Subject: New 5 mL injection vial

Hello,

We fill injectable medicines for hospitals and need a small clear glass injection vial with a flip-off crimp cap. We expect to use 20 million sets a year. The medicines are water-based and not sensitive to oxygen.

The vial must hold a 5 mL dose, 5.3 mL with its overfill, which is kept liquid. The same vial will carry a 4 mL dose, 4.25 mL with overfill, which we either steam at 121 °C after sealing or freeze at -20 °C. Empty glass passes through a 300 °C tunnel; the closure parts are steamed.

Our line runs 13 mm crimp ware to ISO 8362: glass flange 13 mm across and 3.6 mm high, bore 7 mm, neck 10.5 mm at most. The capping head takes caps 13.4 mm inside and 6.3 mm deep. Our racks have 16.3 mm holes. A closed vial may be 52 mm tall and weigh 7 g empty, and must stand on a 10 degree slope. Filled vials travel several metres before capping and must not leak on the way.

A nurse in gloves should open it with one thumb, at 10 to 30 N. That must bare a circle at least 6 mm across, which is wiped with alcohol, and nothing there may snag the swab. A 21 gauge needle (0.8 mm) should go in at 10 N or less, and the hole should close after it. Anyone must be able to see that a vial has been opened.

We are aiming at 15 euro cents for the complete set. How you get there is up to you.

Regards,
Purchasing, sterile filling

---

**Getting 5.3 mL into a 16.3 mm hole**

The racks limit the diameter and the 52 mm limits the height, so I start with the glass. A 16 mm tube leaves 0.3 mm of play in the rack. A 14 mm tube with the same 0.8 mm wall would have to stand over 55 mm tall, closed, to hold 5.3 mL, so it is out. With 16 mm tube the glass is 47.5 mm high. It holds about 6.4 mL to the brim and about 6.25 mL under the stopper. Glass of 43.5 mm would hold the dose too, but with only 5.6 mL under the stopper, which a 5 mL dose steamed by mistake would fill. The other 4 mm is 0.65 mL more air.

Blow-moulded glass is the alternative to tube. It would need a wall of about 1.5 mm. Over this body that adds about 1.1 cm³ of glass, or 2.5 g, and takes the set from 5.9 g to 8.4 g, over the 7 g limit. Tube it is, in borosilicate 3.3, whose low expansion suits the 300 °C tunnel and the steam cycle.

The 4 mL dose sets the pressure. Its 4.25 mL swells to about 4.5 mL at 121 °C, which squeezes 2.0 mL of air into 1.75 mL. The air then gives 2.0/1.75 × 394/293 = 1.54 bar and the steam 2.05 bar. Less the atmosphere outside, that is 2.6 bar, and pressing the stopper in adds a little. I design for 3 bar.

The body wall sees 0.3 × 7.2/0.8 = 2.7 MPa. The base is worse. Treated as a plate clamped at the heel's inner radius, it sees 0.75 × 0.3 × (5.7/0.9)² = 9 MPa. That is why the heel is rounded at 1.5 mm inside and out and no sharp corner is left there. The base is pushed up 0.3 mm in the middle, so the vial stands on a ring 13 mm across at its outer edge, whatever the flame does to the glass at the centre.

**Rubber as the spring, metal as the clamp**

The vials travel before they are capped, so a flat rubber disc on the rim won't do. The stopper needs a plug that holds by itself. Its band is 7.6 mm across in the 7 mm bore. Below the band it tapers to 5.6 mm, so it finds the bore easily. With the 5 mL dose, the trapped air is squeezed from about 1.09 to 0.95 mL. That is nearly 0.15 bar on 38 mm², or about 0.6 N pushing back, which the band's friction has to hold.

The lasting seal is the stopper's flange, 12.5 mm across and 2.0 mm thick. The capping head squeezes it to 1.6 mm, which is 20%. An error of 0.1 mm in the crimp still leaves 15 to 25%. The cap's top never reaches the glass, so all the clamping force goes through rubber. The cap is 13.4 mm inside, which leaves 0.45 mm round the flange for the rubber to bulge into.

The end of the cap's skirt is folded flat against the glass flange's 15 degree underside. It reaches 0.9 mm in from the flange's edge, and about 0.5 mm of that lies on the flat between the glass radii.

For the rubber I weigh bromobutyl against EPDM. Both stand steam and alcohol. EPDM costs less, but bromobutyl is the usual rubber for injection stoppers and lets far less gas and water vapour through, so I mean bromobutyl. The program lists EPDM in its place.

The needle's place is a 3 mm circle inside a low raised ring. It lies over a 4 mm hollow in the plug, so the needle has 2.0 to 2.1 mm of rubber to cut instead of the plug's whole length. The hollow also lets the plug yield as it goes in.

**Letting the button go at a thumb's force**

There are two ways to hold a flip-off button. One is a metal disc that tears out of the cap on small bridges. It gives the clearest sign of opening, but leaves torn stubs round the place that gets wiped. The other is a plain round opening with plastic lugs staked out beneath it. I take the second because of the swab. The lugs are part of the button, so there is no separate retaining ring to make, wash and place 20 million times, which helps the price.

The opening is 7 mm. Six lugs stand in it on a 6.9 mm circle, and their feet are spread to 7.8 mm, so each reaches 0.4 mm under the metal. The feet hang 0.3 mm below the cap's ceiling, so the stopper has a dish 9.2 mm across and 0.8 mm deep to clear them. It is shallow enough for a swab.

The thumb pushes up under a lip 15.7 mm across, which stands 0.95 mm out from the cap. The button rocks on the cap's far edge, 14.75 mm from the thumb and 6.9 mm from the middle of the lugs. The lugs therefore see 14.75/6.9 = 2.1 times the thumb's force. I estimate that the feet fold and draw out at 30 to 39 N of pull, which is 14 to 18 N at the thumb. The slits between the lugs are 1.8 mm wide and leave 47% of the ring. An unslit ring would need up to 18/0.47 = 38 N, over the limit.

**Twenty million of each**

The vial is formed from tube in the flame and then annealed. That asks for a round shape, an even wall and generous radii. The stopper is compression moulded, with the parting line at the flange's outer edge, away from both sealing faces, and then tumbled to remove the flash.

The cap is 0.2 mm aluminium, listed as 3003-H14 in place of the closure alloy 8011. It is blanked, drawn in two strokes, trimmed and pierced. The blank is about 23 mm across for a 13.6 mm cup, a ratio of 1.7. The top corner's inside radius is three sheet thicknesses.

The button is injection moulded in medical polypropylene, which takes 121 °C. The lugs are moulded straight, 1.0 mm long, so the mould needs no slides. The skirt is 1.9 mm long and meets the cap first, so it guides the lugs into the opening. Nothing is bought in finished.

Assembly starts with the cap: the button's lugs go through the opening and are staked. Everything is then washed and sterilised. The vial is filled, the stopper pressed home, the cap lowered over it, and the skirt rolled under while the head presses down.

**Against the brief**

Two changes called for below are not yet in the model: it has no seal strip, and the same clear button for both doses.

- **Fill:** met. There is about 6.25 mL under the stopper for 5.3 mL. The 5 mL dose must never be steamed sealed or frozen, but both doses share this vial and can be mixed up. Frozen, the 5 mL dose takes about 5.8 mL, which still has room. Steamed, it swells to about 5.6 mL and squeezes the air to 0.64 mL, which gives 1.09/0.64 × 394/293 + 2.05 - 1 = 3.3 bar. That is a tenth over the 3 bar I design for, so before release the glass must be tested at 3.3 bar too, and each dose must get its own button colour, so that a mix-up shows before steaming.
- **4 mL dose, steamed or frozen:** room is met, since 4.25 mL becomes about 4.6 mL as ice. The glass at 3 bar and the seal at 121 °C and -20 °C are to be tested.
- **300 °C tunnel:** met; only the bare glass goes through, and borosilicate 3.3 stands about 500 °C.
- **Steaming the closure parts:** the materials stand 121 °C; the hold of the staked feet afterwards is to be tested.
- **13 mm crimp ware and capping head:** met at nominal size, with a flange of 13 by 3.6 mm, a 7 mm bore and a cap 13.4 mm inside and 6.3 mm deep. The neck stands right at its 10.5 mm limit, so its tolerance has to lie wholly below that.
- **Racks:** met. Nothing is wider than 16 mm.
- **Height and mass:** met, at 50.6 mm and about 5.9 g (2.25 cm³ of glass at 2.23 g/cm³ is 5.0 g; the closure is about 0.9 g).
- **10 degree slope:** met. With the centre of mass about 28 mm up, an empty closed vial tips at 6.5/28, or about 13 degrees.
- **No leak before capping:** to be tested with the 5 mL dose.
- **Thumb force of 10 to 30 N:** to be tested; the estimate is 14 to 18 N.
- **Bare circle:** met, at 7 mm.
- **Nothing to snag a swab:** the opening is pierced, not torn; its edge is to be tested after buttons have been pulled.
- **Needle force and closing of the hole:** to be tested.
- **Signs of opening:** missed. The bent feet can't hold the button tight again, but a loose button laid back on is a weaker sign than torn metal. Before release, a seal strip that breaks on opening must be added over the button and the cap's side, with no torn end left where the swab goes. Its film, glue and tear line have to be worked out, and what it adds to the thumb's force and to the price.
- **15 cents:** not costed. Lugs moulded in one with the button serve it, but all four pieces, the seal strip and the assembly have to be priced before release.

Two more weak spots remain. The dish's floor lies 0.5 mm below the lugs' feet, but only 0.1 mm below them if the squeeze lifts it by the full 0.4 mm. Opening also pulls the cap's top up for a moment, and I estimate that this costs 0.06 mm of the 0.4 mm squeeze; both need checking on crimped vials.

design.py (build123d, millimetres) builds the pieces and their assembly, and ends with product, the parts list, where each made piece names the folder of its shop programs. Its other words: bodies: what moves as one, the first standing still; joins: how the copies of a body hold; joints: a tree, each at 0 in the pose drawn; after: joints that move first; holds_by: the pair that keeps a setting, or hand, or load; order: each copy with the way it comes from, and how far; show: about six seconds of the product at work; set: formed after fitting; comes_out: pulls right out; yearly: how many are made in a year; spec: the ratings, loads, sizes and flows of such a product; turn: leaves its place by turning.

FILE: design.py
"""Clear glass injection vial with rubber stopper and flip-off crimp seal."""
from math import cos, radians, sin, tan

from build123d import *


# Vial
BODY_D, WALL, VIAL_H = 16, 0.8, 47.5
HEEL_R, SHOULDER_R, SHOULDER_SLOPE, NECK_R = 1.5, 2.5, 25, 1
BASE_T, PUSH_UP, PUSH_UP_R, STAND_D = 0.9, 0.3, 25, 12  # concave base
PIP_D, PIP_H, PIP_R = 4.5, 0.2, 3  # glass that gathers where the base closes
NECK_D, BORE_D, FINISH_H = 10.5, 7, 8  # ISO 8362-1 crimp 13 neck
FLANGE_D, FLANGE_H, FLANGE_SLOPE, FLANGE_R = 13, 3.6, 15, 0.5  # ISO 8362-1 crimp 13 neck

# Stopper, at its free size
HEAD_D, HEAD_T, SQUEEZE = 12.5, 2, 0.4  # ISO 8362-2 13 mm flange, squeezed by the crimp
PLUG_D, BAND_H, BAND_R = 7.6, 3.2, 3  # band that seals in the bore
PLUG_H, TIP_D, RUBBER_R = 6.3, 5.6, 0.5
HOLLOW_D, HOLLOW_DRAFT, DOME_R, MOUTH_R = 4, 0.5, 0.8, 0.3
TARGET_D, TARGET_R, DIAPHRAGM_T = 3.4, 0.2, 2  # raised ring round the needle's place, over the hollow
DISH_D, FLOOR_D, DISH_DEPTH = 9.2, 8, 0.8  # clears the button's lugs, and is shallow enough to wipe
NUBS, NUB_CIRCLE_D, NUB_R, NUB_H = 4, 10.5, 0.5, 0.15  # keep loose stoppers from sticking together

# Shell
SHELL_D, SHELL_DEPTH, SHEET_T = 13.4, 6.3, 0.2  # ISO 8362-6 crimp 13 cap: its inside before crimping
SHELL_R, FOLD_R = 0.6, 0.7  # inside the top's corner and the crimp's fold
OPENING_D = 7  # central opening that bares the needle target

# Button
BUTTON_D, BUTTON_H, BUTTON_T, BUTTON_R = 15.2, 3.2, 1.3, 0.4
LIP_D, LIP_H, BLEND_R = 15.7, 0.5, 0.1
RECESS_D, RECESS_DEPTH = 13, 0.2  # inside the top's raised rim
SKIRT_BORE, DRAFT = 13.95, 1
COLLAR_D, COLLAR_T = 6.9, 0.3  # stands in the shell's opening
LUGS, SLIT_W = 6, 1.8  # slits part the collar into lugs, whose width sets the opening force
FOOT_D = 7.8  # over the lugs' feet, which are heat-staked outward under the shell's top

CEILING_Z = VIAL_H + HEAD_T - SQUEEZE
BUTTON_Z = CEILING_Z + SHEET_T
SKIRT_H = BUTTON_H - BUTTON_T
FREE, FLIP, AWAY = 12, 75, 10  # the button's tilt when the last lug is out, its whole swing, and its lift


def rise(run, angle):
    return run * tan(radians(angle))


def section(corners):
    """A half section through corners (r, z) or, rounded, (r, z, radius)."""
    with BuildSketch() as sketch:
        Polygon(*[corner[:2] for corner in corners], align=None)
        for r, z, radius in (corner for corner in corners if len(corner) == 3):
            fillet(sketch.vertices().sort_by_distance((r, z, 0))[0], radius)
    return sketch.sketch


def vial_profiles():
    """The glass outside and inside, each from the middle of the base up to the mouth."""
    body, neck, bore, flange = BODY_D / 2, NECK_D / 2, BORE_D / 2, FLANGE_D / 2
    neck_z, flange_z = VIAL_H - FINISH_H, VIAL_H - FLANGE_H
    shoulder_z = neck_z - rise(body - neck, SHOULDER_SLOPE)
    inner_z = shoulder_z - rise(WALL, 45 - SHOULDER_SLOPE / 2)
    outside = [
        (0, PUSH_UP), (STAND_D / 4, PUSH_UP, PUSH_UP_R), (STAND_D / 2, 0, HEEL_R), (body, 0, HEEL_R),
        (body, shoulder_z, SHOULDER_R), (neck, neck_z, NECK_R),
        (neck, flange_z - rise(flange - neck, FLANGE_SLOPE), FLANGE_R),
        (flange, flange_z, FLANGE_R), (flange, VIAL_H, FLANGE_R)]
    floor_z = PUSH_UP + BASE_T
    inside = [
        (0, floor_z + PIP_H), (PIP_D / 4, floor_z + PIP_H, PIP_R), (PIP_D / 2, floor_z, PIP_R),
        (body - WALL, BASE_T, HEEL_R), (body - WALL, inner_z, SHOULDER_R - WALL),
        (bore, inner_z + rise(body - WALL - bore, SHOULDER_SLOPE), NECK_R + WALL), (bore, VIAL_H, FLANGE_R)]
    return outside, inside


def make_vial():
    outside, inside = vial_profiles()
    with BuildPart() as vial:
        with BuildSketch(Plane.XZ):
            add(section(outside + inside[::-1]))
        revolve()
    return vial.part


def make_stopper():
    """The flange's underside is z = 0."""
    floor_z = HEAD_T - DISH_DEPTH
    dome_z = floor_z - DIAPHRAGM_T
    with BuildPart() as stopper:
        with BuildSketch(Plane.XZ):
            add(section([
                (0, floor_z), (FLOOR_D / 2, floor_z, RUBBER_R), (DISH_D / 2, HEAD_T, RUBBER_R),
                (HEAD_D / 2, HEAD_T, RUBBER_R), (HEAD_D / 2, 0),
                (PLUG_D / 2, 0, RUBBER_R), (PLUG_D / 2, -BAND_H, BAND_R), (TIP_D / 2, -PLUG_H, RUBBER_R),
                (HOLLOW_D / 2, -PLUG_H, MOUTH_R),
                (HOLLOW_D / 2 - rise(PLUG_H + dome_z, HOLLOW_DRAFT), dome_z, DOME_R), (0, dome_z)]))
        revolve()
        with Locations((0, 0, floor_z)):
            Torus(TARGET_D / 2, TARGET_R)
        with Locations((0, 0, HEAD_T + NUB_H - NUB_R)), PolarLocations(NUB_CIRCLE_D / 2, NUBS):
            Sphere(NUB_R)
    return stopper.part


def make_shell(crimped=True):
    """The ceiling is z = 0. The crimp folds the end of the skirt flat against the glass flange's underside."""
    inner, outer = SHELL_D / 2, SHELL_D / 2 + SHEET_T
    if crimped:
        c, s, bend = cos(radians(FLANGE_SLOPE)), sin(radians(FLANGE_SLOPE)), 90 - FLANGE_SLOPE
        knee_z = VIAL_H - FLANGE_H - CEILING_Z + rise(inner - FLANGE_D / 2, FLANGE_SLOPE)
        fold = SHELL_DEPTH + knee_z + 2 * rise(FOLD_R, bend / 2) - radians(bend) * (FOLD_R + SHEET_T / 2)
        tip_r, tip_z = inner - fold * c, knee_z - fold * s
        foot = [(outer, knee_z - rise(SHEET_T, bend / 2), FOLD_R + SHEET_T),
                (tip_r + SHEET_T * s, tip_z - SHEET_T * c), (tip_r, tip_z), (inner, knee_z, FOLD_R)]
    else:
        foot = [(outer, -SHELL_DEPTH), (inner, -SHELL_DEPTH)]
    with BuildPart() as shell:
        with BuildSketch(Plane.XZ):
            add(section([(0, SHEET_T), (outer, SHEET_T, SHELL_R + SHEET_T), *foot, (inner, 0, SHELL_R), (0, 0)]))
        revolve()
        Hole(OPENING_D / 2)
    return shell.part


def make_button(staked=True):
    """The underside, which lies on the shell, is z = 0. The lugs are moulded straight, and staked once in the shell."""
    collar, bore, foot = COLLAR_D / 2, COLLAR_D / 2 - COLLAR_T, FOOT_D / 2
    lip_z = LIP_H - SKIRT_H
    if staked:
        end_z = -SHEET_T - COLLAR_T
        lug_end = [(collar, -SHEET_T), (foot, -SHEET_T), (foot, end_z, BLEND_R), (bore, end_z, COLLAR_T)]
    else:
        length = SHEET_T + COLLAR_T * (foot**2 - bore**2) / (collar**2 - bore**2)
        lug_end = [(collar, -length, 2 * BLEND_R), (bore, -length)]
    with BuildPart() as button:
        with BuildSketch(Plane.XZ):
            add(section([
                (0, BUTTON_T - RECESS_DEPTH), (RECESS_D / 2 - RECESS_DEPTH, BUTTON_T - RECESS_DEPTH, BLEND_R),
                (RECESS_D / 2, BUTTON_T, BLEND_R), (BUTTON_D / 2 - rise(BUTTON_H - LIP_H, DRAFT), BUTTON_T, BUTTON_R),
                (BUTTON_D / 2, lip_z, BLEND_R), (LIP_D / 2 - rise(LIP_H, DRAFT), lip_z, BLEND_R), (LIP_D / 2, -SKIRT_H),
                (SKIRT_BORE / 2 + rise(SKIRT_H, DRAFT), -SKIRT_H), (SKIRT_BORE / 2, 0, BUTTON_R),
                (collar, 0), *lug_end, (bore, 0, BLEND_R), (0, 0)]))
        revolve()
        with BuildSketch(), PolarLocations(collar, LUGS):
            Rectangle(SLIT_W, SLIT_W)
        extrude(amount=-SKIRT_H, mode=Mode.SUBTRACT)
    return button.part


if __name__ == "__main__":
    assembly = Compound(children=[
        Location((0, 0, 0)) * make_vial(),  # Vial-1
        Location((0, 0, VIAL_H - SQUEEZE)) * make_stopper(),  # Stopper-1
        Location((0, 0, CEILING_Z)) * make_shell(),  # Shell-1
        Location((0, 0, BUTTON_Z)) * make_button(),  # Button-1
    ])

product = {
    "name": "Injection vial with flip-off crimp seal, 5 mL (4 mL if autoclaved or frozen)",
    "yearly": 20_000_000,
    "pieces": {
        "Vial": {"folder": "vial", "material": "borosilicate glass 3.3", "finish": "clear"},
        "Stopper": {"folder": "stopper", "material": "rubber EPDM", "finish": "#2c2c30 rubber"},
        "Shell": {"folder": "shell", "material": "aluminium 3003-H14", "finish": "aluminium", "set": True},
        "Button": {"folder": "button", "material": "PP medical", "finish": "clear", "set": True},
    },
    "bodies": {"vial": ["Vial-1", "Stopper-1", "Shell-1"], "button": ["Button-1"]},
    "joins": [["Stopper-1", "Vial-1", "press"], ["Shell-1", "Vial-1", "crimp"]],
    # The staked lugs hold the button. A thumb rocks it on the shell's far edge, their feet fold and draw out of the
    # opening, and it comes right off. The feet stay bent, so it can't be put back tight.
    "joints": [{"name": "flip", "type": "turn-slide", "on": "vial", "moves": "button", "comes_out": True,
                "at": [0, SHELL_D / 2 + SHEET_T, BUTTON_Z - SKIRT_H], "axis": [0, 0, 1], "about": [-1, 0, 0],
                "range": {"turn": [0, FLIP], "slide": [0, AWAY]}, "after": {"flip.turn": FREE},
                "holds_by": ["Button-1", "Shell-1"]}],
    "order": [
        {"group": "cap", "steps": [{"put": ["Shell-1"]}, {"put": ["Button-1"], "from": [0, 0, 1], "travel": 5}]},
        {"put": ["Vial-1"]},
        {"put": ["Stopper-1"], "from": [0, 0, 1], "travel": 10},
        {"put": ["@cap"], "from": [0, 0, 1], "travel": 10},
    ],
    "show": [{"move": {"flip.turn": FREE}, "seconds": 2}, {"move": {"flip.turn": FLIP, "flip.slide": AWAY}, "seconds": 2},
             {"move": {"flip.turn": FLIP}, "seconds": 2}],
    "spec": {
        "size": [BODY_D, BODY_D, BUTTON_Z + BUTTON_T], "grams": 5.9,
        "mates": [["Vial-1", "crimp 13 neck"], ["Shell-1", "crimp 13 cap"]],
        "wetted": ["Vial-1", "Stopper-1"], "meets": ["water", "ethanol", "autoclave"], "range_c": [-20, 121],
        # Each dose with its excess, of the 6.25 mL under the stopper. Autoclaved sealed, it sees up to 3 bar.
        "fill_ml": {"5 mL dose": 5.3, "4 mL dose, autoclaved or frozen": 4.25},
        "bar": 3, "loads": [{"in": "Vial-1", "bar": 3}],
        "acts": [
            # Stopper and cap go on before the skirt is folded, so these three have no joint in the sealed vial;
            # the crimp's curve is the plunger's force on the cap, not the hand's on the tool
            {"act": "stopper insert", "mate": "13 mm stopper", "from": 0, "to": PLUG_H, "grip": "Stopper-1",
             "at": [0, 0, CEILING_Z], "hold": "Vial-1", "by": [["Stopper-1", "Vial-1"], "back pressure"],
             "curve": [[0, 0], [2.2, 0], [3.5, 6], [6, 12], [PLUG_H, 20]], "source": "worked"},
            {"act": "cap place", "mate": "crimp 13 cap", "from": 0, "to": SHELL_DEPTH, "grip": "Button-1",
             "at": [0, -BUTTON_D / 2, BUTTON_Z], "hold": "Vial-1", "by": [["Shell-1", "Stopper-1"]],
             "curve": [[0, 0], [6.2, 0], [SHELL_DEPTH, 1]], "source": "worked"},
            {"act": "crimp", "mate": "13 mm hand crimper", "from": 0, "to": SQUEEZE, "grip": "Button-1",
             "at": [0, 0, BUTTON_Z + BUTTON_T], "hold": "Vial-1", "by": [["Stopper-1", "Vial-1"], "folding of the skirt"],
             "curve": [[0, 0], [SQUEEZE / 2, 25], [SQUEEZE, 55]], "source": "worked"},
            {"act": "lift", "mate": "bench", "grip": "Vial-1", "at": [0, -BODY_D / 2, VIAL_H / 2], "by": ["weight"],
             "curve": [[0, 0], [1, 0.06], [30, 0.06]], "source": "worked"},
            {"act": "flip off button", "joint": "flip.turn", "from": 0, "to": FLIP, "grip": "Button-1",
             "at": [0, -LIP_D / 2, BUTTON_Z - SKIRT_H], "hold": "Vial-1",
             "by": [["Button-1", "Shell-1"], "folding of the staked feet"],
             "curve": [[0, 0], [1, 15], [2, 13], [3, 10], [5, 4], [8, 1], [FREE, 0], [FLIP, 0]], "source": "worked"},
            # With the button off, the hand grips a syringe; grip names the piece that takes the needle's force
            {"act": "needle pierce", "mate": "21G needle", "from": 0, "to": 10, "grip": "Stopper-1",
             "at": [0, 0, CEILING_Z - DISH_DEPTH], "hold": "Vial-1", "by": ["slitting of the diaphragm"],
             "curve": [[0, 0], [3, 5], [4, 2], [10, 2]], "source": "worked"},
            {"act": "needle withdraw", "mate": "21G needle", "from": 10, "to": 0, "grip": "Stopper-1",
             "at": [0, 0, CEILING_Z - DISH_DEPTH], "hold": "Vial-1", "by": ["rubber that grips the needle"],
             "curve": [[10, 0], [9, 2], [2, 2], [0, 0]], "source": "worked"},
        ],
    },
}
